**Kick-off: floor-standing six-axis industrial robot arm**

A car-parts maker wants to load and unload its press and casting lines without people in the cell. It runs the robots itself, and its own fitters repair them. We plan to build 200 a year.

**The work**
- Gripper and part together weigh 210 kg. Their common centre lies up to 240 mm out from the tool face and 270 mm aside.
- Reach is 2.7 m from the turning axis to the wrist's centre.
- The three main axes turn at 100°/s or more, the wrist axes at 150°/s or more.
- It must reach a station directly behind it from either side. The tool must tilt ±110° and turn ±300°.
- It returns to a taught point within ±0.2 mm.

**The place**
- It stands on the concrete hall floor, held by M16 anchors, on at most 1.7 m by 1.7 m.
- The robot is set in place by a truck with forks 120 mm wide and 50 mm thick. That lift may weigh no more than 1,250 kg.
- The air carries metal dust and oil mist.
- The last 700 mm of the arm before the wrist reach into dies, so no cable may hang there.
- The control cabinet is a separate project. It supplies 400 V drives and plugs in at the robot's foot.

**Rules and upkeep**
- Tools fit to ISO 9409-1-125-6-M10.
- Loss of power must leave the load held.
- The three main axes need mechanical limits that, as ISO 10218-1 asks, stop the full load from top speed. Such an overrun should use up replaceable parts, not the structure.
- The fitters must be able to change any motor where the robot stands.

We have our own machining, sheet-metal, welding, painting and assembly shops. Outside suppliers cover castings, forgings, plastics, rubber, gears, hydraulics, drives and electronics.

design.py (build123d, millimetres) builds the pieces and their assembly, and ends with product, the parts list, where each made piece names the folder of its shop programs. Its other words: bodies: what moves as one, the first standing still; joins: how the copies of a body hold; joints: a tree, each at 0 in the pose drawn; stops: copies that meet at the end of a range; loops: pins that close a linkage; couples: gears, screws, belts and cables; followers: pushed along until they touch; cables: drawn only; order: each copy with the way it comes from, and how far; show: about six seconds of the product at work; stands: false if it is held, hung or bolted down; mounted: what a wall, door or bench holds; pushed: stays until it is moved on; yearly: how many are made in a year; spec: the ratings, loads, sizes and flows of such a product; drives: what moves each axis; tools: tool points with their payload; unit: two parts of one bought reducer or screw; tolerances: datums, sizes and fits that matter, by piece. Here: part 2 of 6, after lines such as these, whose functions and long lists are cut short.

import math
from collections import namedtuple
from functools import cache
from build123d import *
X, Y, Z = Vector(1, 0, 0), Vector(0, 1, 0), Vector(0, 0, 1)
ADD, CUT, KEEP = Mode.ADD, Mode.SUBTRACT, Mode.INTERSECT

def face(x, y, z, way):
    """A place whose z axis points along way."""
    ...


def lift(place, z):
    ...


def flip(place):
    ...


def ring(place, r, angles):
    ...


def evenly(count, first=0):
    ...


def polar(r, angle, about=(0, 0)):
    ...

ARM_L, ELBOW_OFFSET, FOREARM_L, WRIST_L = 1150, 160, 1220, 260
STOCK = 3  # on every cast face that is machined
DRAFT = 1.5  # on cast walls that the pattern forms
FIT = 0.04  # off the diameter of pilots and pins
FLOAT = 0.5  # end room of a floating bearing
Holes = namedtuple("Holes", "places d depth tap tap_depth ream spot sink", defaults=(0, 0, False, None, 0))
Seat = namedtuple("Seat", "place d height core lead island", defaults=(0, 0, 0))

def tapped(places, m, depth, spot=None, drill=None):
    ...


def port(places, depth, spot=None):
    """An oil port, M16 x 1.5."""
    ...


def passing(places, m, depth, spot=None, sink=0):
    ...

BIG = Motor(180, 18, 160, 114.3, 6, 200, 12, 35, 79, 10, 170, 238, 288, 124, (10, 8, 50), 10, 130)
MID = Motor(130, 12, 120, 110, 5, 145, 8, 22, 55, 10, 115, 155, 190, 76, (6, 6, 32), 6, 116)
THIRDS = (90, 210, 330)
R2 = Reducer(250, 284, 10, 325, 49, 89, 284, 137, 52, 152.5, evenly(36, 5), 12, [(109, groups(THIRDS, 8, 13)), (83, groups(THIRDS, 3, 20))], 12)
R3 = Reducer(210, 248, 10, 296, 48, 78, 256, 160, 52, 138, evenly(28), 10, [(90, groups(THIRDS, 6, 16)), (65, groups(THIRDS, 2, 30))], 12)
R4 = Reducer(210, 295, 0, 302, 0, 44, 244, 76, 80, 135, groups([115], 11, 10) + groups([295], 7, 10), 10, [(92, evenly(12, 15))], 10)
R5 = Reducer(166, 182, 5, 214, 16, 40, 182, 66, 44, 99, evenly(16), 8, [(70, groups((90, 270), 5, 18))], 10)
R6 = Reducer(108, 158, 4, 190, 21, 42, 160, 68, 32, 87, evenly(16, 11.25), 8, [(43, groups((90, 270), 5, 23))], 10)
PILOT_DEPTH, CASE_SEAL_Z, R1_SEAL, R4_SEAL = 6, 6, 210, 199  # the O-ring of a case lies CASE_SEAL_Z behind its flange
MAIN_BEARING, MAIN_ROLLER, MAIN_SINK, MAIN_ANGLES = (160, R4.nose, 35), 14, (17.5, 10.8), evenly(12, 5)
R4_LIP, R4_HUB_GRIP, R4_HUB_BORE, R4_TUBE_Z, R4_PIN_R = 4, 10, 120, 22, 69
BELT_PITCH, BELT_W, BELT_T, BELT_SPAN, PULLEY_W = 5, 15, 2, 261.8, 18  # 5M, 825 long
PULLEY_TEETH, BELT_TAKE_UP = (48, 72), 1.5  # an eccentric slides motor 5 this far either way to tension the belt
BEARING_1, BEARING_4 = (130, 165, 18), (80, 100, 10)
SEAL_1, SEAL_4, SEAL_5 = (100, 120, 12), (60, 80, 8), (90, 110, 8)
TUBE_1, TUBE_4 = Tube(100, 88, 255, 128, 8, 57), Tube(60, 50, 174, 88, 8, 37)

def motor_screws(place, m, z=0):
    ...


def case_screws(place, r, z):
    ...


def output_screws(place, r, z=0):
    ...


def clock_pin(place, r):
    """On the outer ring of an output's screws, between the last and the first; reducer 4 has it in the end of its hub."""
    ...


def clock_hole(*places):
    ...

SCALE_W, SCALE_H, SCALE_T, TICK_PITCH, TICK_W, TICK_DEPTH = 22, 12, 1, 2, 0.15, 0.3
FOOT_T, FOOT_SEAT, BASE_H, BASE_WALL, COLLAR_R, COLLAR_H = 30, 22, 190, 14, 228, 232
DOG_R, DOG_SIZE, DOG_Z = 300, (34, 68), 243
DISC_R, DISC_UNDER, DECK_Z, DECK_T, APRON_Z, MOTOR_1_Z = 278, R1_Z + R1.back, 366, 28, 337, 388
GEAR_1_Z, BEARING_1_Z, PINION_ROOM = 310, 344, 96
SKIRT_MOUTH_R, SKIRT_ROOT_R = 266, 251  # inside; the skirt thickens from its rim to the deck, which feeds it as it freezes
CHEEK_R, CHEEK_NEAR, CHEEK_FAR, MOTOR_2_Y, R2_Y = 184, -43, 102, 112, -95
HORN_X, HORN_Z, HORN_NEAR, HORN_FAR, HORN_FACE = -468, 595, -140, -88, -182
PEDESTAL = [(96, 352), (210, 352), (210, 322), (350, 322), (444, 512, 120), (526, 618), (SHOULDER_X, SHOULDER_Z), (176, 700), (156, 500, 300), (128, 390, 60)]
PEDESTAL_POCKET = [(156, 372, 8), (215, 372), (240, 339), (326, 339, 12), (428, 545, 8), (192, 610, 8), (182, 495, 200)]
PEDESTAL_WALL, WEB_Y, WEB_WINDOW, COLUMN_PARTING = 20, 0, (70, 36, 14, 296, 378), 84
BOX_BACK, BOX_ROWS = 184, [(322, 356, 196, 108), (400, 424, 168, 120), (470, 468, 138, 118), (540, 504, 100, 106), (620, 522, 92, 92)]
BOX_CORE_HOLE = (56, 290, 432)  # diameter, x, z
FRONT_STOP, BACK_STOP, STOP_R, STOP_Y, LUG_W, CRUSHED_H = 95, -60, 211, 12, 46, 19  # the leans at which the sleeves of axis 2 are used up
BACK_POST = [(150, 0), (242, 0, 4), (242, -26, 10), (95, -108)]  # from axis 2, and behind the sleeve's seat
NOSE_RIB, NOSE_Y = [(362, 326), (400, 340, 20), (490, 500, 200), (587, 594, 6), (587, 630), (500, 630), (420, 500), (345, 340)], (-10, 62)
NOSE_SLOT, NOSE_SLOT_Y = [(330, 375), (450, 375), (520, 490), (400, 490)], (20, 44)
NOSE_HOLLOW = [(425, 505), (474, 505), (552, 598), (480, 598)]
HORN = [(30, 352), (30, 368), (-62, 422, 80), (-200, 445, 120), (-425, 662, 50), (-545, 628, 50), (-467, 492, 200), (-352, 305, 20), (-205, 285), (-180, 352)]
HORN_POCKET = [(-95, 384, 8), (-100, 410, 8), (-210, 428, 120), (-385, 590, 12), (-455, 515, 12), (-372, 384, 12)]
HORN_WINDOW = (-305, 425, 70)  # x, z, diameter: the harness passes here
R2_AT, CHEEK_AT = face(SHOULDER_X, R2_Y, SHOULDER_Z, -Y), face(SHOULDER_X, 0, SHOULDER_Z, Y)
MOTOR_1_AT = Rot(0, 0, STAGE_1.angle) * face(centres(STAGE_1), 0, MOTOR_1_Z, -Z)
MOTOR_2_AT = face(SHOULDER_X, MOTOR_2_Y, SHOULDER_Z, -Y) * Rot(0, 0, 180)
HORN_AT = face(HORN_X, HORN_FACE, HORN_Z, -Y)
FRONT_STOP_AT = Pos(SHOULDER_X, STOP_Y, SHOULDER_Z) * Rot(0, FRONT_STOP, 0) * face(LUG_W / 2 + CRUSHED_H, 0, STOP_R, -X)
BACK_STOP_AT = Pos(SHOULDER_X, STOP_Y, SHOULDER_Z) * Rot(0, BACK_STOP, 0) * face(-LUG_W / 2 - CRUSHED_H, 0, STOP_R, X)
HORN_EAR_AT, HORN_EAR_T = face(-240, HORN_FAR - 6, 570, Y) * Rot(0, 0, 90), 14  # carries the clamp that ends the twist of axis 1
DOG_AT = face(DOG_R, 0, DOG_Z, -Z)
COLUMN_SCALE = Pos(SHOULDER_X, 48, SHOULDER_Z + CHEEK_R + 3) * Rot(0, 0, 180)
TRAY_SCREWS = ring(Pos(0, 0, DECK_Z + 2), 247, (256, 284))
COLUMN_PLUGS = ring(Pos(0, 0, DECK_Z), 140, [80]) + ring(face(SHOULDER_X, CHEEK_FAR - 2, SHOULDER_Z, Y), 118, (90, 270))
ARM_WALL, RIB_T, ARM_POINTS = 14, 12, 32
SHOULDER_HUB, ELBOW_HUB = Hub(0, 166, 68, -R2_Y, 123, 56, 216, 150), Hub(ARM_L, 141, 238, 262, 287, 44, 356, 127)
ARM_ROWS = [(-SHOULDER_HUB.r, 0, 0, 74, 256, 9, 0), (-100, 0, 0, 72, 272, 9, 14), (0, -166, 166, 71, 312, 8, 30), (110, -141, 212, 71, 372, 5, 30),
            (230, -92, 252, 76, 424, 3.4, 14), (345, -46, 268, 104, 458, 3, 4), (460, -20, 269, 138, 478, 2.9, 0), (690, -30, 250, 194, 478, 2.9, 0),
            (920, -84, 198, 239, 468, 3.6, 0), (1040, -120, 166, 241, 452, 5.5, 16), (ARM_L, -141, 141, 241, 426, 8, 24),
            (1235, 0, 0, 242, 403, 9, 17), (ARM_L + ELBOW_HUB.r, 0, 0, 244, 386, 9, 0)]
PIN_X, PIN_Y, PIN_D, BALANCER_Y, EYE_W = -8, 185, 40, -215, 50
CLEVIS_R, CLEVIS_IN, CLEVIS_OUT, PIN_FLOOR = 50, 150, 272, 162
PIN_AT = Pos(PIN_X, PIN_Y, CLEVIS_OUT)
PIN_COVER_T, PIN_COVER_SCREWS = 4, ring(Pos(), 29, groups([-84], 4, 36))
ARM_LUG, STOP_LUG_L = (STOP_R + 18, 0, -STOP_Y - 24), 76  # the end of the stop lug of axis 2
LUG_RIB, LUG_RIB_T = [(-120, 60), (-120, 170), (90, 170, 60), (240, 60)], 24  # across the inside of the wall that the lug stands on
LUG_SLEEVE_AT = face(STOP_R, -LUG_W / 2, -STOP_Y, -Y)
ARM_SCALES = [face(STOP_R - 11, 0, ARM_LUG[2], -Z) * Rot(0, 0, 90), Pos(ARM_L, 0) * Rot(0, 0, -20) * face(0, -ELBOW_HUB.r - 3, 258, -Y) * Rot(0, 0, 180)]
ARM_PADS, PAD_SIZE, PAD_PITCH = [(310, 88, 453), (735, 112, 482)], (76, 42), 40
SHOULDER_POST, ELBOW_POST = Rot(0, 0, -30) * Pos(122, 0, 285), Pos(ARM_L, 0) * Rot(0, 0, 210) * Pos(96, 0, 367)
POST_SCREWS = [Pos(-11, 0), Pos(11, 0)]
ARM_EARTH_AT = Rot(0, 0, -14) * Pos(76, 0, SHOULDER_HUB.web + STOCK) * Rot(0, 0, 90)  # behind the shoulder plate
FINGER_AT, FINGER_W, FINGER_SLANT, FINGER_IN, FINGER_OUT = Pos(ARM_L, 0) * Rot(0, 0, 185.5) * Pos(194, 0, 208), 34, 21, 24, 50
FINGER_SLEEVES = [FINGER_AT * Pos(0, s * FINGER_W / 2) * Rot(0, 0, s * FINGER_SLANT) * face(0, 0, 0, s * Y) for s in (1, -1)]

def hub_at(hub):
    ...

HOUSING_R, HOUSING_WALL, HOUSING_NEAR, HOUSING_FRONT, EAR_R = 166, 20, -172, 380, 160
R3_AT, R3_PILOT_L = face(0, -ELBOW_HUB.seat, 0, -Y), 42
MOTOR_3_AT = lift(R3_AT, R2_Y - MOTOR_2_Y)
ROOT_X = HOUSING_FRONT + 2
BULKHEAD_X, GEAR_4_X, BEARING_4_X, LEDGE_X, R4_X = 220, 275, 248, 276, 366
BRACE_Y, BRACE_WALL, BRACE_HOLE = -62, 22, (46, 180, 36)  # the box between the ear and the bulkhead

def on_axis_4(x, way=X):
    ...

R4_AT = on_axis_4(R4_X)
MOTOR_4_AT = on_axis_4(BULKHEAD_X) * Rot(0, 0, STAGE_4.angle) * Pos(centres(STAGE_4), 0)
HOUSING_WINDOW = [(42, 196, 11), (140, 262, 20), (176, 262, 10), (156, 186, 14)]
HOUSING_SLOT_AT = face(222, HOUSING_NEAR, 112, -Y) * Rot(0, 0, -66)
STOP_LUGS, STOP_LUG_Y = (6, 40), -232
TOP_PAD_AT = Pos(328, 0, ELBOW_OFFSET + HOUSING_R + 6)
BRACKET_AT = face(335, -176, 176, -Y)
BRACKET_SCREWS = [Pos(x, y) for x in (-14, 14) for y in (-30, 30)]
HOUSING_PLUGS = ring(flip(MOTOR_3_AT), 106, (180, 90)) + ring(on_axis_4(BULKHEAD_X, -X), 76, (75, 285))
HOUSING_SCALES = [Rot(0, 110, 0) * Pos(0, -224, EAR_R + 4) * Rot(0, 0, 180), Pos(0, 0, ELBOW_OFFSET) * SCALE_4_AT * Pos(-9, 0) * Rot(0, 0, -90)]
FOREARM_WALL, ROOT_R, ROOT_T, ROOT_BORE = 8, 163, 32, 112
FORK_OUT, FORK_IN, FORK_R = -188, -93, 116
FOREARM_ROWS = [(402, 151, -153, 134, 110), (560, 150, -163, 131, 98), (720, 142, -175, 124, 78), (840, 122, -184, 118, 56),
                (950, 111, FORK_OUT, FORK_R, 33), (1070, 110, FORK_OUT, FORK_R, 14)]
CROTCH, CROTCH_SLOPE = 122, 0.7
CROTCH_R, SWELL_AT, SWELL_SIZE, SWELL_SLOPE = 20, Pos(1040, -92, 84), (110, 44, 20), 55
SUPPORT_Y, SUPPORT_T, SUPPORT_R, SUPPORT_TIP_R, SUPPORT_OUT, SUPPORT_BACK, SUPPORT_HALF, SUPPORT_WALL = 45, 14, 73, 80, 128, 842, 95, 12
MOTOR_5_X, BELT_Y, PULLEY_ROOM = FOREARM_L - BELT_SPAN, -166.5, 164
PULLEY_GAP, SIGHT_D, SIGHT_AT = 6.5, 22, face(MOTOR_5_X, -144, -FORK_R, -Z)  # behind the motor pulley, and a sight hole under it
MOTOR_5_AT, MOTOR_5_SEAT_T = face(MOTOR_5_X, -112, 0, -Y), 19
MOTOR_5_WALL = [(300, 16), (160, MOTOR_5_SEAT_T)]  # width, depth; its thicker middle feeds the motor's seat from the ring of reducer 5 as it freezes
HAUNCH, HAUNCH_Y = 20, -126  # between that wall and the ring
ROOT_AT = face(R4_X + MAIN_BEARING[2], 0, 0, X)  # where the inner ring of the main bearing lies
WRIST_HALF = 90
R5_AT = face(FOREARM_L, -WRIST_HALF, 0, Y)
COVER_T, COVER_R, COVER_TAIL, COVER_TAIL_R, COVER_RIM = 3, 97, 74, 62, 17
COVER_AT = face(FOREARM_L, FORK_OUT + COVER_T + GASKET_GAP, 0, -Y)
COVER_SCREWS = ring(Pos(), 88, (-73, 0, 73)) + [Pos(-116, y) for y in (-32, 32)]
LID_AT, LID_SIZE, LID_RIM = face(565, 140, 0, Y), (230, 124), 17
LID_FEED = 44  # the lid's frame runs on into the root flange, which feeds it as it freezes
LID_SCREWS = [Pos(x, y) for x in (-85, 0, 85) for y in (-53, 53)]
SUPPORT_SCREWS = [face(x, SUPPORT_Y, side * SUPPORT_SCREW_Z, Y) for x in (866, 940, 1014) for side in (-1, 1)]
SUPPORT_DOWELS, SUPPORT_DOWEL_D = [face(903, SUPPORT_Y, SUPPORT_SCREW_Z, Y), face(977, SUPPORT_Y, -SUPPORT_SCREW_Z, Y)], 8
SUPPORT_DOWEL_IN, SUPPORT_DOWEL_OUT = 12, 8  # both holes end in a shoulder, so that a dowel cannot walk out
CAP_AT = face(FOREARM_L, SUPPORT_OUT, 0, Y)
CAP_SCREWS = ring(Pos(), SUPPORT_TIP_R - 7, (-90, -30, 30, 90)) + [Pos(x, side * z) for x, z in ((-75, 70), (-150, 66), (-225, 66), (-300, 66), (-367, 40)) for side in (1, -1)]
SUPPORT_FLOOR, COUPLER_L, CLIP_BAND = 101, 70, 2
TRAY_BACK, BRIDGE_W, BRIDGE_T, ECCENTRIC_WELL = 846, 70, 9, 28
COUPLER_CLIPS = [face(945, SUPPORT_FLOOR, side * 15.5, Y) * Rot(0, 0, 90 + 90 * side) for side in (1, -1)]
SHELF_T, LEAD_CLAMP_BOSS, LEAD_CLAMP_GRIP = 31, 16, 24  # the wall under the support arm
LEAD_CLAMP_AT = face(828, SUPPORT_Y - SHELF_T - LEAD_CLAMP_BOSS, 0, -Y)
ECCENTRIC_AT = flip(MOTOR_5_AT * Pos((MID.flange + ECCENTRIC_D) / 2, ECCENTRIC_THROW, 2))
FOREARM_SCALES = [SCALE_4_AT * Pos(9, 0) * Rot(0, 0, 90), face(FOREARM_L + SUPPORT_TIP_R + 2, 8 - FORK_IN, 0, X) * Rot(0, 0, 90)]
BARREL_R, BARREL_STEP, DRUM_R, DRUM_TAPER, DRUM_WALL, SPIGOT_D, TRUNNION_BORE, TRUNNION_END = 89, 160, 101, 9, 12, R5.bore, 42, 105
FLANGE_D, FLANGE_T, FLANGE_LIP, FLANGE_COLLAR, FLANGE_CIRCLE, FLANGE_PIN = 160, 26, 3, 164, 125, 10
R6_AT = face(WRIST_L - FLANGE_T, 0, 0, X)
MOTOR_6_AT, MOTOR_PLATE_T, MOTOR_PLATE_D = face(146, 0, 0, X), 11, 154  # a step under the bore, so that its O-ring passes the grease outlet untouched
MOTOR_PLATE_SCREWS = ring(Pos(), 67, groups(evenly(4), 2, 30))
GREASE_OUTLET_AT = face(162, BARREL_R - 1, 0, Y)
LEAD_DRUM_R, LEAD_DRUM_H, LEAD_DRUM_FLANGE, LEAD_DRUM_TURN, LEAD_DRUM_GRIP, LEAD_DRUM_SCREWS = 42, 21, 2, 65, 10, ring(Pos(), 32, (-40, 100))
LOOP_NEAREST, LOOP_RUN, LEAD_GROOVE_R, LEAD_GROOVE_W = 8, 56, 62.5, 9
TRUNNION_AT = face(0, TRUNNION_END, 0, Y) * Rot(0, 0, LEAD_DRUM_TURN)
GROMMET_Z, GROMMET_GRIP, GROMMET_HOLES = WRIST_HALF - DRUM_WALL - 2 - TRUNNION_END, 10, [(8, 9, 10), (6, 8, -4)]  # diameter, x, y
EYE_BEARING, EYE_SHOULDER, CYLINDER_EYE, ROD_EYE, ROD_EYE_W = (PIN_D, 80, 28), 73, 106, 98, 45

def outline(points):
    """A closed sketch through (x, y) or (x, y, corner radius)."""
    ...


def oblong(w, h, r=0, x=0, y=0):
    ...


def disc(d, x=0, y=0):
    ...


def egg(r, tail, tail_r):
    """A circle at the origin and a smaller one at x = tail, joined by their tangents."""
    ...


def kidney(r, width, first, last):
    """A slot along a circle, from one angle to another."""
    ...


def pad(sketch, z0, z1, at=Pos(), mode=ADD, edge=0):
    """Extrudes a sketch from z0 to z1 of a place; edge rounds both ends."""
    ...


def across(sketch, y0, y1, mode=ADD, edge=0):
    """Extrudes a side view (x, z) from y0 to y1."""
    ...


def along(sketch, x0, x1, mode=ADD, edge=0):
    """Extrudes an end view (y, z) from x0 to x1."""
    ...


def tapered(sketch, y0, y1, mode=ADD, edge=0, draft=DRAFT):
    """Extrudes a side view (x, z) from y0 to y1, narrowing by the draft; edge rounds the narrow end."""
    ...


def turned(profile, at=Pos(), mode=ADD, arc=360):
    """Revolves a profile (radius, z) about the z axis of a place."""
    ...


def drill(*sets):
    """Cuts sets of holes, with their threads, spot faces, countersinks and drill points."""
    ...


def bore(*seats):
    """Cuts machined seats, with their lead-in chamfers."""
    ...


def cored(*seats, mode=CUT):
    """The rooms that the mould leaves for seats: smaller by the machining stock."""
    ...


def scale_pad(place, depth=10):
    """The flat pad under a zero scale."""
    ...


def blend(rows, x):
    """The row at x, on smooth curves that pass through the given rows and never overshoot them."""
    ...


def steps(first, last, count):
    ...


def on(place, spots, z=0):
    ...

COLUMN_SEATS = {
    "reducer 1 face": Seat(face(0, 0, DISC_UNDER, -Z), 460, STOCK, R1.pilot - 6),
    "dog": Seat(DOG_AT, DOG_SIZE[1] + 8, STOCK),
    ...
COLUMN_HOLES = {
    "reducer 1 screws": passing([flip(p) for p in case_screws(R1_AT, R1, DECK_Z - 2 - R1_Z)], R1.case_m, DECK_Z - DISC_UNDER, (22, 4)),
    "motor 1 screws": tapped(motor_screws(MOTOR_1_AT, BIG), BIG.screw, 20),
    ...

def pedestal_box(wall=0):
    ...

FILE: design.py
@cache
def column_skin():
    with BuildPart() as skin:
        # turntable, with the apron in front and the dog of axis 1 under it
        turned([(0, DISC_UNDER + 2), (DISC_R, DISC_UNDER + 2, 4), (DISC_R, 304), (DISC_R - 3, 308), (DISC_R - 3, DECK_Z, 7), (0, DECK_Z)])
        across(outline([(205, DECK_Z + 4), (240, APRON_Z, 20), (400, APRON_Z), (400, DECK_Z + 4)]), -300, 300, CUT)
        pad(outline([(150, -212), (364, -68, 12), (364, 112, 12), (150, 218)]), 306, APRON_Z, edge=4)
        pad(outline([(230, -110), (368, -52, 8), (368, 88, 8), (230, 140)]), DISC_UNDER, 318, edge=4)
        pad(disc(2 * 223), DISC_UNDER - STOCK, DISC_UNDER + 4)
        pad(oblong(*DOG_SIZE, DOG_SIZE[0] / 2), DOG_Z - DISC_UNDER - 4, STOCK, DOG_AT)
        # pedestal and cheek, with the nose and the post that stop axis 2
        tapered(outline(PEDESTAL), COLUMN_PARTING, CHEEK_NEAR + 1)
        tapered(outline(PEDESTAL), COLUMN_PARTING, CHEEK_FAR - 3)
        tapered(outline(PEDESTAL_POCKET), CHEEK_NEAR, WEB_Y, CUT)
        add(pedestal_box())
        across(outline(NOSE_RIB), *NOSE_Y, edge=3)
        pad(oblong(200, 200), 0, 40, FRONT_STOP_AT, CUT)
        along(outline([(5, 360), (5, 462), (-42, 462), (-150, 374, 100), (-195, 360)]), BOX_BACK, BOX_BACK + PEDESTAL_WALL)
        turned([(0, CHEEK_NEAR), (CHEEK_R - 4, CHEEK_NEAR, 6), (CHEEK_R + 3, COLUMN_PARTING), (CHEEK_R + 2.5, CHEEK_FAR, 17), (0, CHEEK_FAR)], CHEEK_AT)
        pad(oblong(186, 186, 20), -20, STOCK, flip(MOTOR_2_AT))
        pad(outline(BACK_POST), -28, 28, BACK_STOP_AT * face(0, -STOP_R, 0, X))
        pad(oblong(28, 86, 4, 0, 31), -8, 0, COLUMN_SCALE)
        # horn for the balancer
        across(outline(HORN), HORN_NEAR, HORN_FAR, edge=6)
        across(outline(HORN_POCKET), HORN_NEAR - 1, HORN_NEAR + 10, CUT)
        across(disc(HORN_WINDOW[2], *HORN_WINDOW[:2]), HORN_NEAR, HORN_FAR, CUT)
        turned([(0, STOCK), (42, STOCK), (48, -46), (0, -46)], HORN_AT)
        along(outline([(HORN_FAR - 14, 360), (HORN_FAR - 14, 470), (-40, 360)]), -262, -238)
        pad(oblong(136, 36, 14, 52), -HORN_EAR_T, 0, HORN_EAR_AT)
        # bosses on the deck
        turned([(0, 360), (98, 360), (98, 372), (78, MOTOR_1_Z + STOCK), (0, MOTOR_1_Z + STOCK)])
        pad(oblong(186, 186, 20), -28, STOCK, flip(MOTOR_1_AT))
        for place in TRAY_SCREWS + [lift(COLUMN_PLUGS[0], STOCK)]:
            pad(disc(36), -10, 0, place)
    return skin.part


@cache
def column_rooms():
    """The two gear rooms, the pedestal's box and the hollows behind the skirt"""
    under, back = DECK_Z - DECK_T, CHEEK_FAR - 18
    with BuildPart() as rooms:
        add(pedestal_box(PEDESTAL_WALL))
        across(outline(PEDESTAL_POCKET), WEB_Y + PEDESTAL_WALL, CHEEK_FAR - 3 - PEDESTAL_WALL)
        across(outline([(100, 372), (215, 372), (240, 339), (600, 339), (600, 700), (100, 700)]), 0, 200, KEEP)
        across(outline(NOSE_SLOT), *NOSE_SLOT_Y, edge=8)
        across(outline(NOSE_HOLLOW), NOSE_Y[0] + PEDESTAL_WALL, NOSE_Y[1] - PEDESTAL_WALL, edge=8)
        pad(disc(2 * CHEEK_R - 4), -50, 200, CHEEK_AT, CUT)
        across(oblong(*WEB_WINDOW), WEB_Y - 1, 40)
        across(disc(*BOX_CORE_HOLE), 60, 180)
        for roof, start, arc in ((under, 48, 264), (318, -44, 88)):
            turned([(224, 270), (SKIRT_MOUTH_R, 270), (SKIRT_ROOT_R, roof, 12), (224, roof, 12)], Rot(0, 0, start), arc=arc)
        pad(disc(PINION_ROOM + 2 * BASE_WALL), 0, 120, MOTOR_1_AT, CUT)
        for hollow in ((106, 32, 10, 295, 62), (64, 20, 9, 274, -52), (36, 70, 10, 332, -2)):
            pad(oblong(*hollow), 270, 310, edge=8)
        turned([(0, 270), (183, 270), (183, 300), (192, 308), (192, under, 10), (102, under), (94, BEARING_1_Z), (0, BEARING_1_Z)])
        pad(disc(PINION_ROOM), 0, MOTOR_1_Z - DISC_UNDER - 12, MOTOR_1_AT)
        turned([(0, 0), (135, 0), (135, 54), (156, 59), (160, 63), (160, back - 7), (153, back), (125, back), (115, back - 4), (0, back - 4)], CHEEK_AT)
        cored(*(s for s in COLUMN_SEATS.values() if s.height > STOCK), mode=ADD)
    return rooms.part


@cache
def column_casting():
    with BuildPart() as casting:
        add(column_skin())
        add(column_rooms(), mode=CUT)
    return casting.part


def make_column():
    with BuildPart() as column:
        add(column_casting())
        bore(*COLUMN_SEATS.values())
        drill(*COLUMN_HOLES.values())
    return column.part


# ---- Lower arm
def hub_seats(name, hub, r):
    return {
        f"{name} face": Seat(face(hub.x, 0, hub.face, -Z), 2 * hub.r - 4, STOCK, r.nose + 2),
        f"{name} reducer room": Seat(face(hub.x, 0, hub.seat - PILOT_DEPTH, -Z), r.nose + 8, hub.seat - PILOT_DEPTH - hub.face, r.output - 6),
        f"{name} pilot": Seat(face(hub.x, 0, hub.seat, -Z), r.output, PILOT_DEPTH, 0, 1),
    }


ARM_SEATS = {
    **hub_seats("shoulder", SHOULDER_HUB, R2),
    **hub_seats("elbow", ELBOW_HUB, R3),
    "pin face": Seat(PIN_AT, 2 * CLEVIS_R - 4, STOCK, PIN_D - 6),
    "pin bore": Seat(Pos(PIN_X, PIN_Y, PIN_FLOOR), PIN_D, CLEVIS_OUT - PIN_FLOOR, 0, 1),
}
ARM_HOLES = {
    "shoulder screws": passing(output_screws(hub_at(SHOULDER_HUB), R2, SHOULDER_HUB.web - SHOULDER_HUB.seat), R2.out_m, 31, (21, STOCK + 1)),
    "elbow screws": passing(output_screws(hub_at(ELBOW_HUB), R3, ELBOW_HUB.web - ELBOW_HUB.seat), R3.out_m, 28, (21, STOCK + 1)),
    "pin cover screws": tapped(on(PIN_AT, PIN_COVER_SCREWS), 6, 11),
    "plate screws": tapped(on(SHOULDER_POST, POST_SCREWS) + on(ELBOW_POST, POST_SCREWS), 8, 14),
    "pads": tapped([Pos(x, y + s * PAD_PITCH / 2, z) for x, y, z in ARM_PADS for s in (1, -1)], 8, 10),
    "sleeves": tapped([LUG_SLEEVE_AT, *FINGER_SLEEVES], 8, 11),
    "boss": tapped(ring(Pos(0, 0, SHOULDER_HUB.boss_z), SHOULDER_HUB.boss_r - 9, THIRDS), 6, 12),
    "clock pins": clock_hole(flip(clock_pin(hub_at(SHOULDER_HUB), R2)), flip(clock_pin(hub_at(ELBOW_HUB), R3))),
    "earth screw": tapped([ARM_EARTH_AT], 6, 12),
}


def arm_section(x, wall=0):
    """The lower arm's outline across x: a full oval, squarer at the hubs, where the ends close as barrels."""
    _, y0, y1, z0, z1, n, rise = blend(ARM_ROWS, x)
    if not 0 <= x <= ARM_L:
        hub = SHOULDER_HUB if x < 0 else ELBOW_HUB
        y1 = math.sqrt(hub.r ** 2 - (x - hub.x) ** 2)
        y0 = -y1
    points = []
    for c, s in (polar(1, a) for a in evenly(ARM_POINTS, -90)):
        reach = (abs(c) ** n + abs(s) ** n) ** (-1 / n)
        u, v = c * reach, s * reach
        points.append(Vector(x, (y0 + y1) / 2 + u * ((y1 - y0) / 2 - wall), (z0 + z1) / 2 + v * ((z1 - z0) / 2 - wall) + rise * u * (v + 1) / 2))
    points, quarter = points * 2, ARM_POINTS // 4
    tangents = {k: (points[k + 1] - points[k - 1]) / 2 for k in range(0, ARM_POINTS + 1, quarter)}
    return Wire([Edge.make_spline(points[k:k + quarter + 1], [tangents[k], tangents[k + quarter]], parameters=list(range(quarter + 1)), scale=False)
                 for k in range(0, ARM_POINTS, quarter)])


def arm_skin():
    shoulder = [-polar(SHOULDER_HUB.r, a)[0] for a in steps(6, 90, 7)[:-1]]
    elbow = [ARM_L + polar(ELBOW_HUB.r, a)[0] for a in steps(90, 6, 6)[1:]]
    return Solid.make_loft([arm_section(x) for x in shoulder + steps(0, ARM_L, 26) + elbow])


@cache
def arm_room():
    """The hollow between the hubs, with a window into each for the harness"""
    lug_side = ARM_LUG[0] - STOP_LUG_L / 2
    with BuildPart() as room:
        add(Solid.make_loft([arm_section(x, ARM_WALL) for x in steps(70, ARM_L - 70, 18)]))
        for hub in (SHOULDER_HUB, ELBOW_HUB):
            pad(disc(2 * hub.r - 4, hub.x), 0, 600, mode=CUT)
        pad(oblong(120, 130, 30, 10), 0, 58, FINGER_AT, CUT)  # the wall is thicker under the finger
        along(outline(LUG_RIB), lug_side, lug_side + LUG_RIB_T, CUT, edge=4)
        along(Pos(-12, 306) * egg(43, 44, 43), 100, 200)
        along(oblong(130, 84, 30, 20, 392), ARM_L - 180, ARM_L - 80)
    return room.part


@cache
def hub_pocket(hub):
    """The open recess of a hub, round its boss, three ribs and the post for a harness plate."""
    centre, post = Pos(hub.x, 0), SHOULDER_POST if hub is SHOULDER_HUB else ELBOW_POST
    with BuildPart() as pocket:
        floor = hub.web + STOCK
        turned([(0, floor + 10), (hub.boss_r - 20, floor + 10, 8), (hub.boss_r - 17, hub.boss_z), (hub.boss_r - 2, hub.boss_z), (hub.boss_r, hub.boss_z - 2),
                (hub.boss_r + 2, floor, 5), (hub.pocket_r - 4, floor, 8), (hub.pocket_r + 3, hub.web + 330), (0, hub.web + 330)], centre * Rot(0, 0, 90))
        for angle in THIRDS:
            rib = outline([(hub.boss_r - 8, hub.web), (hub.r, hub.web), (hub.r, hub.boss_z + 14), (hub.boss_r - 8, hub.boss_z - 6)])
            pad(rib, -RIB_T / 2, RIB_T / 2, centre * Rot(0, 0, angle) * face(0, 0, 0, -Y), CUT)
        pad(oblong(70, 22, 10, 12), hub.web - post.position.Z, 0, post, CUT)
        if hub is SHOULDER_HUB:
            z = -BALANCER_Y
            turned([(121, z - 14), (160, z - 56), (160, z + 56), (121, z + 14)], Rot(0, 0, 82), CUT, 106)
            pad(disc(2 * CLEVIS_R + 27, PIN_X, PIN_Y), CLEVIS_IN + 10, 480, mode=CUT)
    return pocket.part


@cache
def arm_outside():
    """The skin with all that stands on it."""
    with BuildPart() as arm:
        add(arm_skin())
        for hub in (SHOULDER_HUB, ELBOW_HUB):
            turned([(0, hub.face - STOCK), (hub.r - 4, hub.face - STOCK), (hub.r - 3, hub.face + 70), (0, hub.face + 70)], Pos(hub.x, 0))
        pad(disc(2 * SHOULDER_HUB.r + 3), SHOULDER_HUB.face + 1, SHOULDER_HUB.face + 44)
        # clevis for the balancer, and the groove that its rod lies in when the arm leans forward
        turned([(0, -2), (CLEVIS_R + 1, -2), (CLEVIS_R + 1, 14), (CLEVIS_R + 24, 14, 40), (CLEVIS_R + 100, 120), (0, 120)], PIN_AT * Rot(0, 0, 90), CUT)
        turned([(0, STOCK), (CLEVIS_R - 3, STOCK), (CLEVIS_R, -8), (CLEVIS_R, CLEVIS_IN - CLEVIS_OUT, 10), (0, CLEVIS_IN - CLEVIS_OUT)], PIN_AT)
        z = -BALANCER_Y
        turned([(131, z - 10), (175, z - 55), (175, z + 55), (131, z + 10)], Rot(0, 0, 113), CUT, 70)
        pad(outline([(PIN_X - 75, PIN_Y - 62, 20), (PIN_X + 40, PIN_Y - 44, 40), (PIN_X + 90, PIN_Y + 70), (PIN_X - 75, PIN_Y + 70)]), z - EYE_W / 2 - 2, z + EYE_W / 2 + 2, mode=CUT)
        pad(disc(ROD_EYE + 7, PIN_X, PIN_Y), z - EYE_W / 2 - 2, z + EYE_W / 2 + 2, mode=CUT)
        # stop lugs of axes 2 and 3, pads for the user's hoses, zero marks
        flank = [(LUG_W / 2, ARM_LUG[2], 2), (LUG_W / 2, 16, 20)]
        along(outline([*flank, (80, 130), (-LUG_W, 130), *((-y, *rest) for y, *rest in reversed(flank))]), ARM_LUG[0] - STOP_LUG_L / 2, ARM_LUG[0] + STOP_LUG_L / 2, edge=1.5)
        wedge = [(x, FINGER_W / 2 + x * math.tan(math.radians(FINGER_SLANT)), r) for x, r in ((-FINGER_IN, 3), (FINGER_OUT, 12))]
        pad(outline(wedge + [(x, -y, r) for x, y, r in reversed(wedge)]), -23, 66, FINGER_AT)
        for x, y, top in ARM_PADS:
            pad(oblong(PAD_SIZE[1], PAD_SIZE[0], 20, x, y), top - 16, top, edge=3)
        pad(oblong(48, 18, 6), -20, 3, face(932, -80, 424, -Y) * Rot(-18, -14, 0), edge=2)
        pad(oblong(30, 20, 5), -20, 3, face(1048, -118, 269, -Y) * Rot(0, -14, 0), edge=2)
        scale_pad(ARM_SCALES[1], 16)
    return arm.part


def lower_arm_casting():
    with BuildPart() as casting:
        add(arm_outside())
        add(arm_room(), mode=CUT)
        for hub in (SHOULDER_HUB, ELBOW_HUB):
            add(hub_pocket(hub), mode=CUT)
        for post in (SHOULDER_POST, ELBOW_POST):
            pad(oblong(44, 20, 9), -40, 0, post)
        cored(*(s for s in ARM_SEATS.values() if s.height > STOCK))
    return casting.part


def make_lower_arm():
    with BuildPart() as arm:
        add(lower_arm_casting())
        bore(*ARM_SEATS.values())
        drill(*ARM_HOLES.values())
    return arm.part


# ---- Arm housing
HOUSING_SEATS = {
    "reducer 3 face": Seat(lift(R3_AT, -R3.back), R3.flange + 12, STOCK, R3.pilot - 6),
    "reducer 3 pilot": Seat(lift(R3_AT, -R3.back - R3_PILOT_L), R3.pilot, R3_PILOT_L, R3.pilot - 6, 1),
    "motor 3 face": Seat(flip(MOTOR_3_AT), 256, STOCK, BIG.pilot - 6),
    "motor 3 pilot": Seat(lift(flip(MOTOR_3_AT), -35), BIG.pilot, 35, BIG.pilot - 6, 1),
    "bracket face": Seat(BRACKET_AT, 112, STOCK),
    "front face": Seat(on_axis_4(HOUSING_FRONT), 2 * HOUSING_R + 20, STOCK, R4.flange - 4),
    "reducer 4 face": Seat(lift(R4_AT, -R4.back), R4.flange + 2, HOUSING_FRONT - R4_X + R4.back, R4.pilot - 6),
    "reducer 4 pilot": Seat(lift(R4_AT, -R4.length - 2), R4.pilot, R4.length + 2 - R4.back, 204, 1),
    "gear bearing": Seat(on_axis_4(BEARING_4_X - BEARING_4[2]), BEARING_4[1], BEARING_4[2], 86, 1),
    "sleeve room": Seat(on_axis_4(BEARING_4_X - BEARING_4[2] - 3), 92, 3.5, TUBE_4.d - 2),
    "seal face": Seat(on_axis_4(BULKHEAD_X, -X), 92, STOCK, SEAL_4[1] - 6),
    "seal": Seat(on_axis_4(BULKHEAD_X + SEAL_4[2] + 1, -X), SEAL_4[1], SEAL_4[2] + 1, TUBE_4.d - 2, 1),
    "tube way": Seat(on_axis_4(BULKHEAD_X + 24, -X), TUBE_4.d + 4, 16, TUBE_4.d - 2),
    "motor 4 face": Seat(flip(MOTOR_4_AT), 186, STOCK, MID.pilot - 6),
    "motor 4 pilot": Seat(lift(flip(MOTOR_4_AT), -7), MID.pilot, 7, 60, 1),
}
HOUSING_HOLES = {
    "reducer 3 screws": tapped(case_screws(R3_AT, R3, R3.back), R3.case_m, 23),
    "motor 3 screws": tapped(motor_screws(MOTOR_3_AT, BIG), BIG.screw, 20, drill=24),
    "reducer 4 screws": passing([flip(p) for p in case_screws(on_axis_4(LEDGE_X), R4, 0)], R4.case_m, R4_X - R4.back - LEDGE_X + STOCK),
    "motor 4 screws": tapped(motor_screws(MOTOR_4_AT, MID), MID.screw, 16),
    "bracket screws": tapped(on(BRACKET_AT, BRACKET_SCREWS), 8, 14),
    "oil plugs": port(HOUSING_PLUGS, 36, (28, STOCK + 1)),
    "pads": tapped([face(x, HOUSING_NEAR - 6, 165, -Y) for x in (30, 70)] + ring(TOP_PAD_AT, 30, (0, 180)), 8, 10),
}


def brace_relief(wall=0):
    """Leads the box to the bulkhead's stiff rim."""
    turned([(0, 90), (50 + wall, 90), (100 + wall, BULKHEAD_X + 6, 20), (0, BULKHEAD_X + 6)], on_axis_4(0), CUT)


@cache
def brace_room():
    """The hollow of the box that ties the ear to the bulkhead, with the hole for its core"""
    with BuildPart() as room:
        across(outline([(150, -56, 14), (LEDGE_X, 34, 14), (LEDGE_X, 148, 12), (84, 146, 10), (150, 60, 120)]), HOUSING_NEAR + 24, BRACE_Y - BRACE_WALL, edge=9)
        brace_relief(BRACE_WALL)
        along(disc(250, 0, ELBOW_OFFSET), BULKHEAD_X - 6, HOUSING_FRONT, CUT)
        across(disc(*BRACE_HOLE), BRACE_Y - 2 * BRACE_WALL, BRACE_Y)
    return room.part


@cache
def arm_housing_casting():
    front, inner = HOUSING_FRONT + STOCK, HOUSING_R - HOUSING_WALL
    with BuildPart() as casting:
        # the shell round axis 4, cut away on a slant toward the back and the far side
        axis_4 = on_axis_4(0) * Rot(0, 0, -70)
        turned([(inner, -44), (HOUSING_R, -44), (HOUSING_R, front), (inner, front)], axis_4)
        across(outline([(-150, 105), (-95, 125), (130, 280, 300), (255, 332), (255, 400), (-150, 400)]), -200, 200, CUT)
        pad(outline([(-150, -128), (70, -128, 100), (184, -80, 120), (240, 20, 60), (293, 100), (293, 200), (-150, 200)]), 150, 400, mode=CUT)
        pad(outline([(-150, -170), (110, -170), (110, -76), (240, 20, 60), (293, 100), (293, 200), (-150, 200)]), -50, 150, mode=CUT)
        # the side wall, the box behind it, and the ear that holds reducer 3
        across(outline([polar(EAR_R - 3, -58), (300, 22, 20), (300, 176), (-10, 176), polar(EAR_R - 3, 128)]), HOUSING_NEAR, HOUSING_NEAR + 23, edge=5)
        across(outline([polar(EAR_R - 6, -56), (298, 24), (298, ELBOW_OFFSET + 10), (90, ELBOW_OFFSET + 10, 200), polar(EAR_R - 6, 100)]), HOUSING_NEAR + 10, BRACE_Y, edge=5)
        brace_relief()
        ear, outer_face = face(0, 0, 0, Y), R3.back - ELBOW_HUB.seat
        motor_face = MOTOR_3_AT.position.Y
        turned([(0, outer_face - STOCK), (151, outer_face - STOCK), (153, HOUSING_NEAR - 2), (EAR_R, HOUSING_NEAR - 2, 5), (EAR_R - 4, motor_face - 6, 18),
                (126, motor_face - 6), (124, motor_face + STOCK), (0, motor_face + STOCK)], ear)
        # the bulkhead with the gear room of axis 4
        turned([(0, BULKHEAD_X - STOCK), (44, BULKHEAD_X - STOCK), (48, BULKHEAD_X + 4), (119, BULKHEAD_X + 4, 10), (119, LEDGE_X), (inner + 4, LEDGE_X),
                (inner + 4, front), (0, front)], axis_4)
        pad(oblong(136, 136, 20), -STOCK, 26, MOTOR_4_AT)
        pad(disc(84), 6, 78, MOTOR_4_AT)
        for plug_at in HOUSING_PLUGS[2:]:
            pad(disc(34), -10, STOCK, plug_at)
        pad(disc(208), BEARING_4_X, 300, on_axis_4(0), CUT)
        pad(disc(60), 0, 68, MOTOR_4_AT, CUT)
        pilot, relief = R3.pilot / 2 - STOCK, outer_face + R3_PILOT_L
        turned([(0, outer_face), (pilot, outer_face), (pilot, relief - 4), (134, relief), (134, motor_face - 31, 10), (0, motor_face - 31)], ear, CUT)
        add(brace_room(), mode=CUT)
        # stop lugs, pads, zero marks and windows
        for angle in STOP_LUGS:
            lug = Rot(0, 0, angle) * Pos(190, 0)
            tapered(lug * oblong(47, 64, 7), HOUSING_NEAR + 10, STOP_LUG_Y, edge=3)
            tapered(lug * oblong(19, 45, 6), STOP_LUG_Y - 1, STOP_LUG_Y + 30, CUT)
        pad(oblong(58, 92, 8), -22, STOCK, BRACKET_AT)
        across(oblong(72, 26, 12, 50, 165), HOUSING_NEAR - 6, HOUSING_NEAR + 12)
        pad(oblong(96, 50, 10), -HOUSING_WALL - 2, 0, TOP_PAD_AT, edge=3)
        across(oblong(12, 24, 4, HOUSING_FRONT - 8, ELBOW_OFFSET + 10), -HOUSING_R - 6, -inner - 2)
        across(disc(20, 98, 158), HOUSING_NEAR - 12, HOUSING_NEAR + 12, edge=4)
        pad(oblong(SCALE_W + 4, 64, 3, 0, -24), -9, 0, HOUSING_SCALES[0])
        scale_pad(HOUSING_SCALES[1])
        across(outline(HOUSING_WINDOW), -200, -100, CUT)
        pad(oblong(76, 22, 10), -30, 5, HOUSING_SLOT_AT, CUT)
        cored(*(s for s in HOUSING_SEATS.values() if s.height > STOCK))
    return casting.part


def make_arm_housing():
    with BuildPart() as housing:
        add(arm_housing_casting())
        bore(*HOUSING_SEATS.values())
        drill(*HOUSING_HOLES.values())
    return housing.part


# ---- Forearm
FOREARM_SEATS = {
    "root face": Seat(face(ROOT_X, 0, 0, -X), 2 * ROOT_R + 38, STOCK, MAIN_BEARING[1] - 20),
    "bearing face": Seat(flip(ROOT_AT), MAIN_BEARING[1] + 4, ROOT_AT.position.X - ROOT_X, MAIN_BEARING[0] - 6),
    "outer ring room": Seat(flip(lift(ROOT_AT, 2)), MAIN_BEARING[1] + 4, 2, island=R4.output + 2),
    "root pilot": Seat(flip(lift(ROOT_AT, R4_HUB_GRIP + FLOAT)), MAIN_BEARING[0], R4_HUB_GRIP + FLOAT, ROOT_BORE, 1),
    "reducer 5 face": Seat(lift(R5_AT, -R5.back), R5.flange + 2, R5.back + WRIST_HALF + FORK_IN, R5.pilot - 6),
    "reducer 5 pilot": Seat(lift(R5_AT, -R5.length - 1), R5.pilot, R5.length + 1 - R5.back, PULLEY_ROOM, 1),
}
FOREARM_HOLES = {
    "root screws": tapped([flip(p) for p in output_screws(ROOT_AT, R4)], R4.out_m, ROOT_T + 4),
    "clock pin": clock_hole(flip(clock_pin(face(R4_X + FLOAT, 0, 0, X), R4))),
    "eccentric screw": tapped([ECCENTRIC_AT], 6, MOTOR_5_SEAT_T),
    "reducer 5 screws": tapped(case_screws(R5_AT, R5, R5.back), R5.case_m, 18, drill=24),
    "motor 5 screws": tapped(motor_screws(MOTOR_5_AT, MID), 6, MOTOR_5_SEAT_T + 3),  # a size under the flange's holes, which gives the belt its take-up
    "clamp screw": passing([flip(lift(LEAD_CLAMP_AT, -LEAD_CLAMP_GRIP))], 6, LEAD_CLAMP_GRIP, (11, SHELF_T + LEAD_CLAMP_BOSS - LEAD_CLAMP_GRIP)),
    "support screws": tapped(SUPPORT_SCREWS, 10, 20),
    "support dowels": Holes(SUPPORT_DOWELS, SUPPORT_DOWEL_D, SUPPORT_DOWEL_IN + 1, ream=True),
    "cover screws": tapped(on(COVER_AT, COVER_SCREWS), 5, 12),
    "lid screws": tapped(on(LID_AT, LID_SCREWS), 5, 11),
    "sight hole": Holes([SIGHT_AT], SIGHT_D, FOREARM_WALL + 3),
}


def forearm_section(x, wall=0):
    """The forearm's outline across x: a round tube, drawn out on tangents to the flat near side."""
    _, r, near, half, edge = blend(FOREARM_ROWS, min(x, FOREARM_ROWS[-1][0]))
    corner = (near + edge, half - edge)
    lean = math.degrees(math.atan2(corner[1], corner[0]) - math.acos((r - edge) / math.hypot(*corner)))
    upper = [polar(edge - wall, a, corner) for a in (lean, (lean + 180) / 2, 180)]
    lower = [(y, -z) for y, z in reversed(upper)]
    arcs = [[(x, y, z) for y, z in arc] for arc in ([polar(r - wall, a) for a in (-lean, 0, lean)], upper, lower)]
    return Wire([e for arc, following in zip(arcs, arcs[1:] + arcs[:1]) for e in (Edge.make_three_point_arc(*arc), Edge.make_line(arc[2], following[0]))])


def fork_gap(grow=0):
    """The side view of the room in which the wrist body swings."""
    tip = FOREARM_L - CROTCH - 1.2 * grow
    return outline([(tip, 0, 40), (tip - 160 * CROTCH_SLOPE, -160), (FOREARM_L + 160, -160), (FOREARM_L + 160, 160), (tip - 160 * CROTCH_SLOPE, 160)])


def cover_outline(inset=0):
    return egg(COVER_R - inset, -COVER_TAIL, COVER_TAIL_R - inset)


def support_foot():
    tip = FOREARM_L - CROTCH - 2
    side = tip - SUPPORT_HALF * CROTCH_SLOPE
    return outline([(tip, 0, 40), (side, SUPPORT_HALF, 12), (SUPPORT_BACK, SUPPORT_HALF, 16), (SUPPORT_BACK, -SUPPORT_HALF, 16), (side, -SUPPORT_HALF, 12)])


@cache
def forearm_skin():
    first, last = FOREARM_ROWS[0][0], FOREARM_ROWS[-1][0]
    with BuildPart() as skin:
        add(Solid.make_loft([forearm_section(x) for x in steps(first, last, 14)]))
        extrude(Face(forearm_section(last)), FOREARM_L - last, dir=X)
        end = Face(forearm_section(FOREARM_L)).split(Plane.XY, Keep.TOP)
        revolve(end, Axis((FOREARM_L, 0, 0), Y), 180)
        across(fork_gap(), FORK_IN, 200, CUT, edge=CROTCH_R)
        turned([(0, ROOT_X - STOCK), (ROOT_R, ROOT_X - STOCK), (ROOT_R, 408, 20), (142, 470), (0, 470)], face(0, 0, 0, X))
        # seats of the support arm and the lid on the far side
        pad(outline([(SUPPORT_BACK - 26, SUPPORT_Y - 2, 30), (1200, SUPPORT_Y - 2), (1200, 200), (SUPPORT_BACK - 186, 200)]), -160, 160, mode=CUT)
        across(support_foot(), 10, SUPPORT_Y + STOCK)
        pad(oblong(*LID_SIZE, 24), -2, 30, LID_AT, CUT)
        pad(oblong(LID_SIZE[0] - 2, LID_SIZE[1] - 2, 23), -24, STOCK, LID_AT)
        # zero marks
        across(oblong(12, 24, 4, ROOT_X + 8, 10), -HOUSING_R - 6, -150)
        scale_pad(FOREARM_SCALES[0])
        for z in (-11, 11):
            pad(oblong(24, 14, 4), -6, 3, face(FOREARM_L + FORK_R - 2, -112, z, X), edge=1.5)
    return skin.part

@cache
def forearm_room():
    """The hollow, with the wall for motor 5 and the openings that the covers close"""
    wall, first, last = FOREARM_WALL, ROOT_AT.position.X + ROOT_T - 2, FOREARM_ROWS[-1][0]
    with BuildPart() as room:
        add(Solid.make_loft([forearm_section(x, wall) for x in steps(first, last, 14)]))
        extrude(Face(forearm_section(last, wall)), 100, dir=X)
        across(fork_gap(wall + 2), FORK_IN - wall - 2, 200, CUT)
        swell = extrude(SWELL_AT * oblong(*SWELL_SIZE), FORK_R - SWELL_AT.position.Z, taper=-SWELL_SLOPE, mode=CUT)
        mirror(swell, Plane.XY, mode=CUT)
        turned([(0, -200), (FORK_R, -200), (FORK_R, HAUNCH_Y - HAUNCH), (FORK_R + HAUNCH, HAUNCH_Y), (FORK_R, HAUNCH_Y), (FORK_R, 0), (0, 0)], face(FOREARM_L, 0, 0, Y), CUT)
        pad(disc(R4.output + 4), -5, ROOT_T, ROOT_AT, CUT)
        pad(outline([(SUPPORT_BACK - 36, SUPPORT_Y - SHELF_T, 30), (1200, SUPPORT_Y - SHELF_T), (1200, 200), (SUPPORT_BACK - 200, 200)]), -160, 160, mode=CUT)
        pad(oblong(LID_SIZE[0] + 12 + LID_FEED, LID_SIZE[1] + 12, 30, -LID_FEED / 2), -17, 30, LID_AT, CUT)
        pad(disc(26), -SHELF_T, 0, LEAD_CLAMP_AT, CUT)
        for width, depth in MOTOR_5_WALL:
            pad(oblong(260, width, 0, 55), 2, depth, MOTOR_5_AT, CUT)
        pad(oblong(MID.flange, MID.flange, 20), -STOCK, 4, MOTOR_5_AT, CUT)
        pad(disc(MID.pilot - 2 * STOCK), -10, 20, MOTOR_5_AT)
        across(oblong(136, 136, 14, MOTOR_5_X), 0, SUPPORT_Y + 30)
        across(oblong(76, 96, 12, MOTOR_5_X - 62), 0, SUPPORT_Y + 30)
        across(oblong(48, 36, 14, MOTOR_5_X + 68), 0, SUPPORT_Y + 30)
        pad(oblong(LID_SIZE[0] - 2 * LID_RIM, LID_SIZE[1] - 2 * LID_RIM, 14), -30, 30, LID_AT)
        pad(disc(ROOT_BORE), -30, 40, ROOT_AT)
        across(oblong(150, 128, 0, FOREARM_L - 75), FORK_OUT + wall + 2, BELT_Y + 15)
        across(Pos(MOTOR_5_X, 0) * egg(46, 66, 50), BELT_Y - PULLEY_W / 2 - PULLEY_GAP, BELT_Y)
        for boss in on(COVER_AT, COVER_SCREWS[3:]):
            pad(disc(18), -10, 0, boss, CUT)
        pad(cover_outline(COVER_RIM), -12, 30, COVER_AT)
        across(disc(PULLEY_ROOM, FOREARM_L), FORK_OUT, FORK_IN)
        cored(*(s for s in FOREARM_SEATS.values() if s.height > STOCK), mode=ADD)
    return room.part


MOTOR_5_PILOT, MOTOR_5_SQUARE = Seat(lift(flip(MOTOR_5_AT), -MOTOR_5_SEAT_T - 1), MID.pilot + 2 * BELT_TAKE_UP, MOTOR_5_SEAT_T + 1, MID.pilot - 6), 134


@cache
def forearm_casting():
    with BuildPart() as casting:
        add(forearm_skin())
        add(forearm_room(), mode=CUT)
    return casting.part


# Flat machined floors, each as a face that is smaller by inset all round and looks out of the metal
FOREARM_FLOORS = {
    "belt cover": lambda inset: COVER_AT * egg(COVER_R + 0.5 - inset, -COVER_TAIL, COVER_TAIL_R + 0.5 - inset),
    "lid": lambda inset: LID_AT * oblong(LID_SIZE[0] - 1 - 2 * inset, LID_SIZE[1] - 1 - 2 * inset, max(23.5 - inset, 2)),
}


def make_forearm():
    with BuildPart() as forearm:
        add(forearm_casting())
        for floor in FOREARM_FLOORS.values():
            extrude(floor(0), STOCK + 1, mode=CUT)
        across(oblong(270, 200, 0, SUPPORT_BACK + 130), SUPPORT_Y, SUPPORT_Y + STOCK + 1, CUT)
        pad(oblong(MOTOR_5_SQUARE, MOTOR_5_SQUARE, 20), -STOCK - 1, 0, MOTOR_5_AT, CUT)
        bore(*FOREARM_SEATS.values(), MOTOR_5_PILOT)
        ring_groove(R4_SEAL, flip(ROOT_AT))
        drill(*FOREARM_HOLES.values())
    return forearm.part


# ---- Support arm: the far cheek of the fork, and a closed tray over motor 5 for the loop of motor 6's leads
# Reducer 5's main bearings carry the wrist alone: only the lip of a seal touches it here. The foot is bedded in flange sealant.
SUPPORT_BORE, SUPPORT_HEEL = SEAL_5[0] + 8, FOREARM_L - CROTCH - 52
LOOP_AT = face(FOREARM_L, TRUNNION_END, 0, Y)
SUPPORT_SEATS = {
    "seal": Seat(face(FOREARM_L, SEAL_5[2] + 1 - FORK_IN, 0, -Y), SEAL_5[1], SEAL_5[2] + 1, SUPPORT_BORE, 1),
    "drum room": Seat(LOOP_AT, 2 * LEAD_DRUM_R + 22, LEAD_DRUM_H, SUPPORT_BORE),
}
SUPPORT_HOLES = {
    "screws": passing([lift(p, SUPPORT_T) for p in SUPPORT_SCREWS], 10, SUPPORT_T + STOCK, (19, STOCK + 1)),
    "dowels": Holes([flip(p) for p in SUPPORT_DOWELS], SUPPORT_DOWEL_D, SUPPORT_DOWEL_OUT + 1, ream=True),
    "dowel vents": passing([flip(p) for p in SUPPORT_DOWELS], 5, SUPPORT_T + STOCK),
    "cap screws": tapped(on(CAP_AT, CAP_SCREWS), 5, 12),
    "clip screws": tapped(COUPLER_CLIPS, 5, BRIDGE_T + 2),
}


def support_side(inset=0):
    """The tray's outline about axis 5: round at the drum, and straight at the couplers."""
    r, half, waist, back, corner = SUPPORT_TIP_R - inset, SUPPORT_R - inset, -160, TRAY_BACK - FOREARM_L + inset, 28 - inset
    a = math.degrees(math.acos((r - half) / waist))
    tip, bend = [polar(r, k) for k in (-a, 0, a)], waist - half * math.tan(math.radians(a - 90) / 2)
    upper = [polar(corner, k, (back + corner, half - corner)) for k in (90, 135, 180)]
    lower = [(x, -z) for x, z in reversed(upper)]
    lines = [(tip[2], (bend, half)), ((bend, half), upper[0]), (upper[2], lower[0]), (lower[2], (bend, -half)), ((bend, -half), tip[0])]
    return Face(Wire([*(Edge.make_three_point_arc(*arc) for arc in (tip, upper, lower)), *(Edge.make_line(*line) for line in lines)]))


def lead_groove(inset=0):
    return lift(LOOP_AT, LEAD_DRUM_FLANGE) * kidney(LEAD_GROOVE_R, LEAD_GROOVE_W - 2 * inset, -80, 80)


@cache
def support_skin():
    axis_5, top, well = Pos(FOREARM_L, 0), SUPPORT_OUT + STOCK, ECCENTRIC_AT.position
    with BuildPart() as skin:
        tapered(axis_5 * support_side(-1), SUPPORT_Y - STOCK, top)
        across(oblong(400, 300, 0, SUPPORT_HEEL + 200), 0, -FORK_IN, CUT)
        across(disc(ECCENTRIC_WELL + 20, well.X, well.Z), SUPPORT_Y, -FORK_IN)
        tapered(support_foot(), SUPPORT_Y - STOCK, SUPPORT_Y + SUPPORT_T + 2)
        scale_pad(FOREARM_SCALES[1])
        tapered(axis_5 * support_side(SUPPORT_WALL + 1), top, SUPPORT_FLOOR, CUT)
        across(disc(SEAL_5[1] + 16, FOREARM_L), SUPPORT_FLOOR, TRUNNION_END)
        tapered(axis_5 * outline([polar(SUPPORT_TIP_R - 5, a) for a in steps(-78, 78, 6)]), SUPPORT_FLOOR, TRUNNION_END + LEAD_DRUM_H - 1)
        tapered(disc(SUPPORT_BORE + 2, FOREARM_L), TRUNNION_END + LEAD_DRUM_H, -FORK_IN, CUT)
    return skin.part


@cache
def support_room():
    """The hollow over motor 5, open into the tray on both sides of the bridge"""
    back, front, half, well = TRAY_BACK + SUPPORT_WALL + 1, SUPPORT_HEEL - SUPPORT_WALL + 2, SUPPORT_R - SUPPORT_WALL - 1, ECCENTRIC_AT.position
    with BuildPart() as room:
        for opening in (oblong(front - back, 2 * half, 15, (front + back) / 2), disc(ECCENTRIC_WELL, well.X, well.Z)):
            tapered(opening, SUPPORT_Y - STOCK, SUPPORT_FLOOR)
        tapered(oblong(BRIDGE_W, 2 * SUPPORT_R, 0, MOTOR_5_X), SUPPORT_FLOOR, SUPPORT_FLOOR - BRIDGE_T, CUT)
    return room.part


@cache
def support_arm_casting():
    with BuildPart() as casting:
        add(support_skin())
        add(support_room(), mode=CUT)
    return casting.part


def make_support_arm():
    with BuildPart() as arm:
        add(support_arm_casting())
        for y in (SUPPORT_Y - STOCK - 1, SUPPORT_OUT):
            across(oblong(600, 300, 0, SUPPORT_BACK + 290), y, y + STOCK + 1, CUT)
        extrude(lead_groove(), SUPPORT_OUT - TRUNNION_END, dir=Y, mode=CUT)
        bore(*SUPPORT_SEATS.values())
        drill(*SUPPORT_HOLES.values())
    return arm.part


# ---- Wrist body
WRIST_FRONT, WRIST_NEAR_AT = WRIST_L - FLANGE_T - R6.back, face(0, -WRIST_HALF, 0, Y)
WRIST_SEATS = {
    "reducer 6 face": Seat(face(WRIST_FRONT, 0, 0, X), R6.flange + 16, STOCK, R6.pilot - 6),
    "reducer 6 pilot": Seat(lift(MOTOR_6_AT, MOTOR_PLATE_T), R6.pilot, WRIST_FRONT - MOTOR_6_AT.position.X - MOTOR_PLATE_T, MOTOR_PLATE_D - 6, 1),
    "motor plate": Seat(MOTOR_6_AT, MOTOR_PLATE_D, MOTOR_PLATE_T, 104, 1),
    "spigot end": Seat(face(0, -WRIST_HALF - 4, 0, -Y), SPIGOT_D + 10, STOCK),
    "reducer 5 face": Seat(face(0, -WRIST_HALF, 0, -Y), R5.output + 8, 4 + STOCK, island=SPIGOT_D - FIT),
    "trunnion end": Seat(TRUNNION_AT, SEAL_5[0] + 14, STOCK, TRUNNION_BORE - 6),
    "trunnion": Seat(face(0, WRIST_HALF, 0, Y), SEAL_5[0] + 44, TRUNNION_END - WRIST_HALF + STOCK, island=SEAL_5[0] - FIT),
    "lead way": Seat(face(0, WRIST_HALF - DRUM_WALL - 6, 0, Y), TRUNNION_BORE, TRUNNION_END - WRIST_HALF + DRUM_WALL + 6, TRUNNION_BORE - 6, 1),
}
WRIST_HOLES = {
    "reducer 6 screws": tapped(case_screws(R6_AT, R6, R6.back), R6.case_m, 16),
    "motor plate screws": tapped(on(MOTOR_6_AT, MOTOR_PLATE_SCREWS), 6, 12),
    "reducer 5 screws": tapped([flip(p) for p in output_screws(WRIST_NEAR_AT, R5)], R5.out_m, 18),
    "clock pin": clock_hole(flip(clock_pin(WRIST_NEAR_AT, R5))),
    "grease outlet": tapped([GREASE_OUTLET_AT], 8, 16, (12, 8)),
    "drum screws": tapped(on(TRUNNION_AT, LEAD_DRUM_SCREWS), 5, 12),
}


@cache
def wrist_skin():
    side, axis_6 = WRIST_HALF - 2, face(0, 0, 0, X)
    with BuildPart() as skin:
        turned([(0, 0), (BARREL_R - 2, 0), (BARREL_R - 1.5, BARREL_STEP - 6), (R6.flange / 2, BARREL_STEP + 6, 6), (R6.flange / 2, WRIST_FRONT + STOCK),
                (0, WRIST_FRONT + STOCK)], axis_6 * Rot(0, 0, -90))
        for y, draft in ((-side, DRAFT), (side, DRUM_TAPER)):
            tapered(egg(DRUM_R, 116, 36), 0, y, edge=6, draft=draft)
        across(disc(R5.output + 4), -WRIST_HALF - STOCK, -side)
        across(disc(SPIGOT_D + 2 * STOCK), -WRIST_HALF - 4 - STOCK, -side)
        tapered(disc(SEAL_5[0] + 2 * STOCK), side, TRUNNION_END + STOCK)
        # pads
        across(oblong(22, 40, 6, 134), -WRIST_HALF - 1.5, -side + 4)
        across(oblong(24, 4, 0, 134), -WRIST_HALF - 2, -side - 1, CUT)
        for z in (-11, 11):
            across(oblong(20, 12, 5.5, 180, z), -R6.flange / 2 - 2, -side)
        turned([(0, -6), (20, -6), (13, 3, 2), (0, 3.5)], Pos(141, 0, BARREL_R - 2))
    return skin.part


@cache
def wrist_room():
    """The hollow of the drum, the tunnel for motor 6, and the way of its leads"""
    with BuildPart() as room:
        r, near, far = DRUM_R - DRUM_WALL - 1, 28 - WRIST_HALF, TRUNNION_END + GROMMET_Z
        turned([(0, near), (r, near, 10), (r, 0), (r - far * math.tan(math.radians(DRUM_TAPER)), far, 10), (0, far)], face(0, 0, 0, Y))
        along(oblong(108, 108, 18), 0, BARREL_STEP)
        cored(*(WRIST_SEATS[name] for name in ("reducer 6 pilot", "motor plate", "lead way")), mode=ADD)
    return room.part


@cache
def wrist_body_casting():
    with BuildPart() as casting:
        add(wrist_skin())
        add(wrist_room(), mode=CUT)
    return casting.part
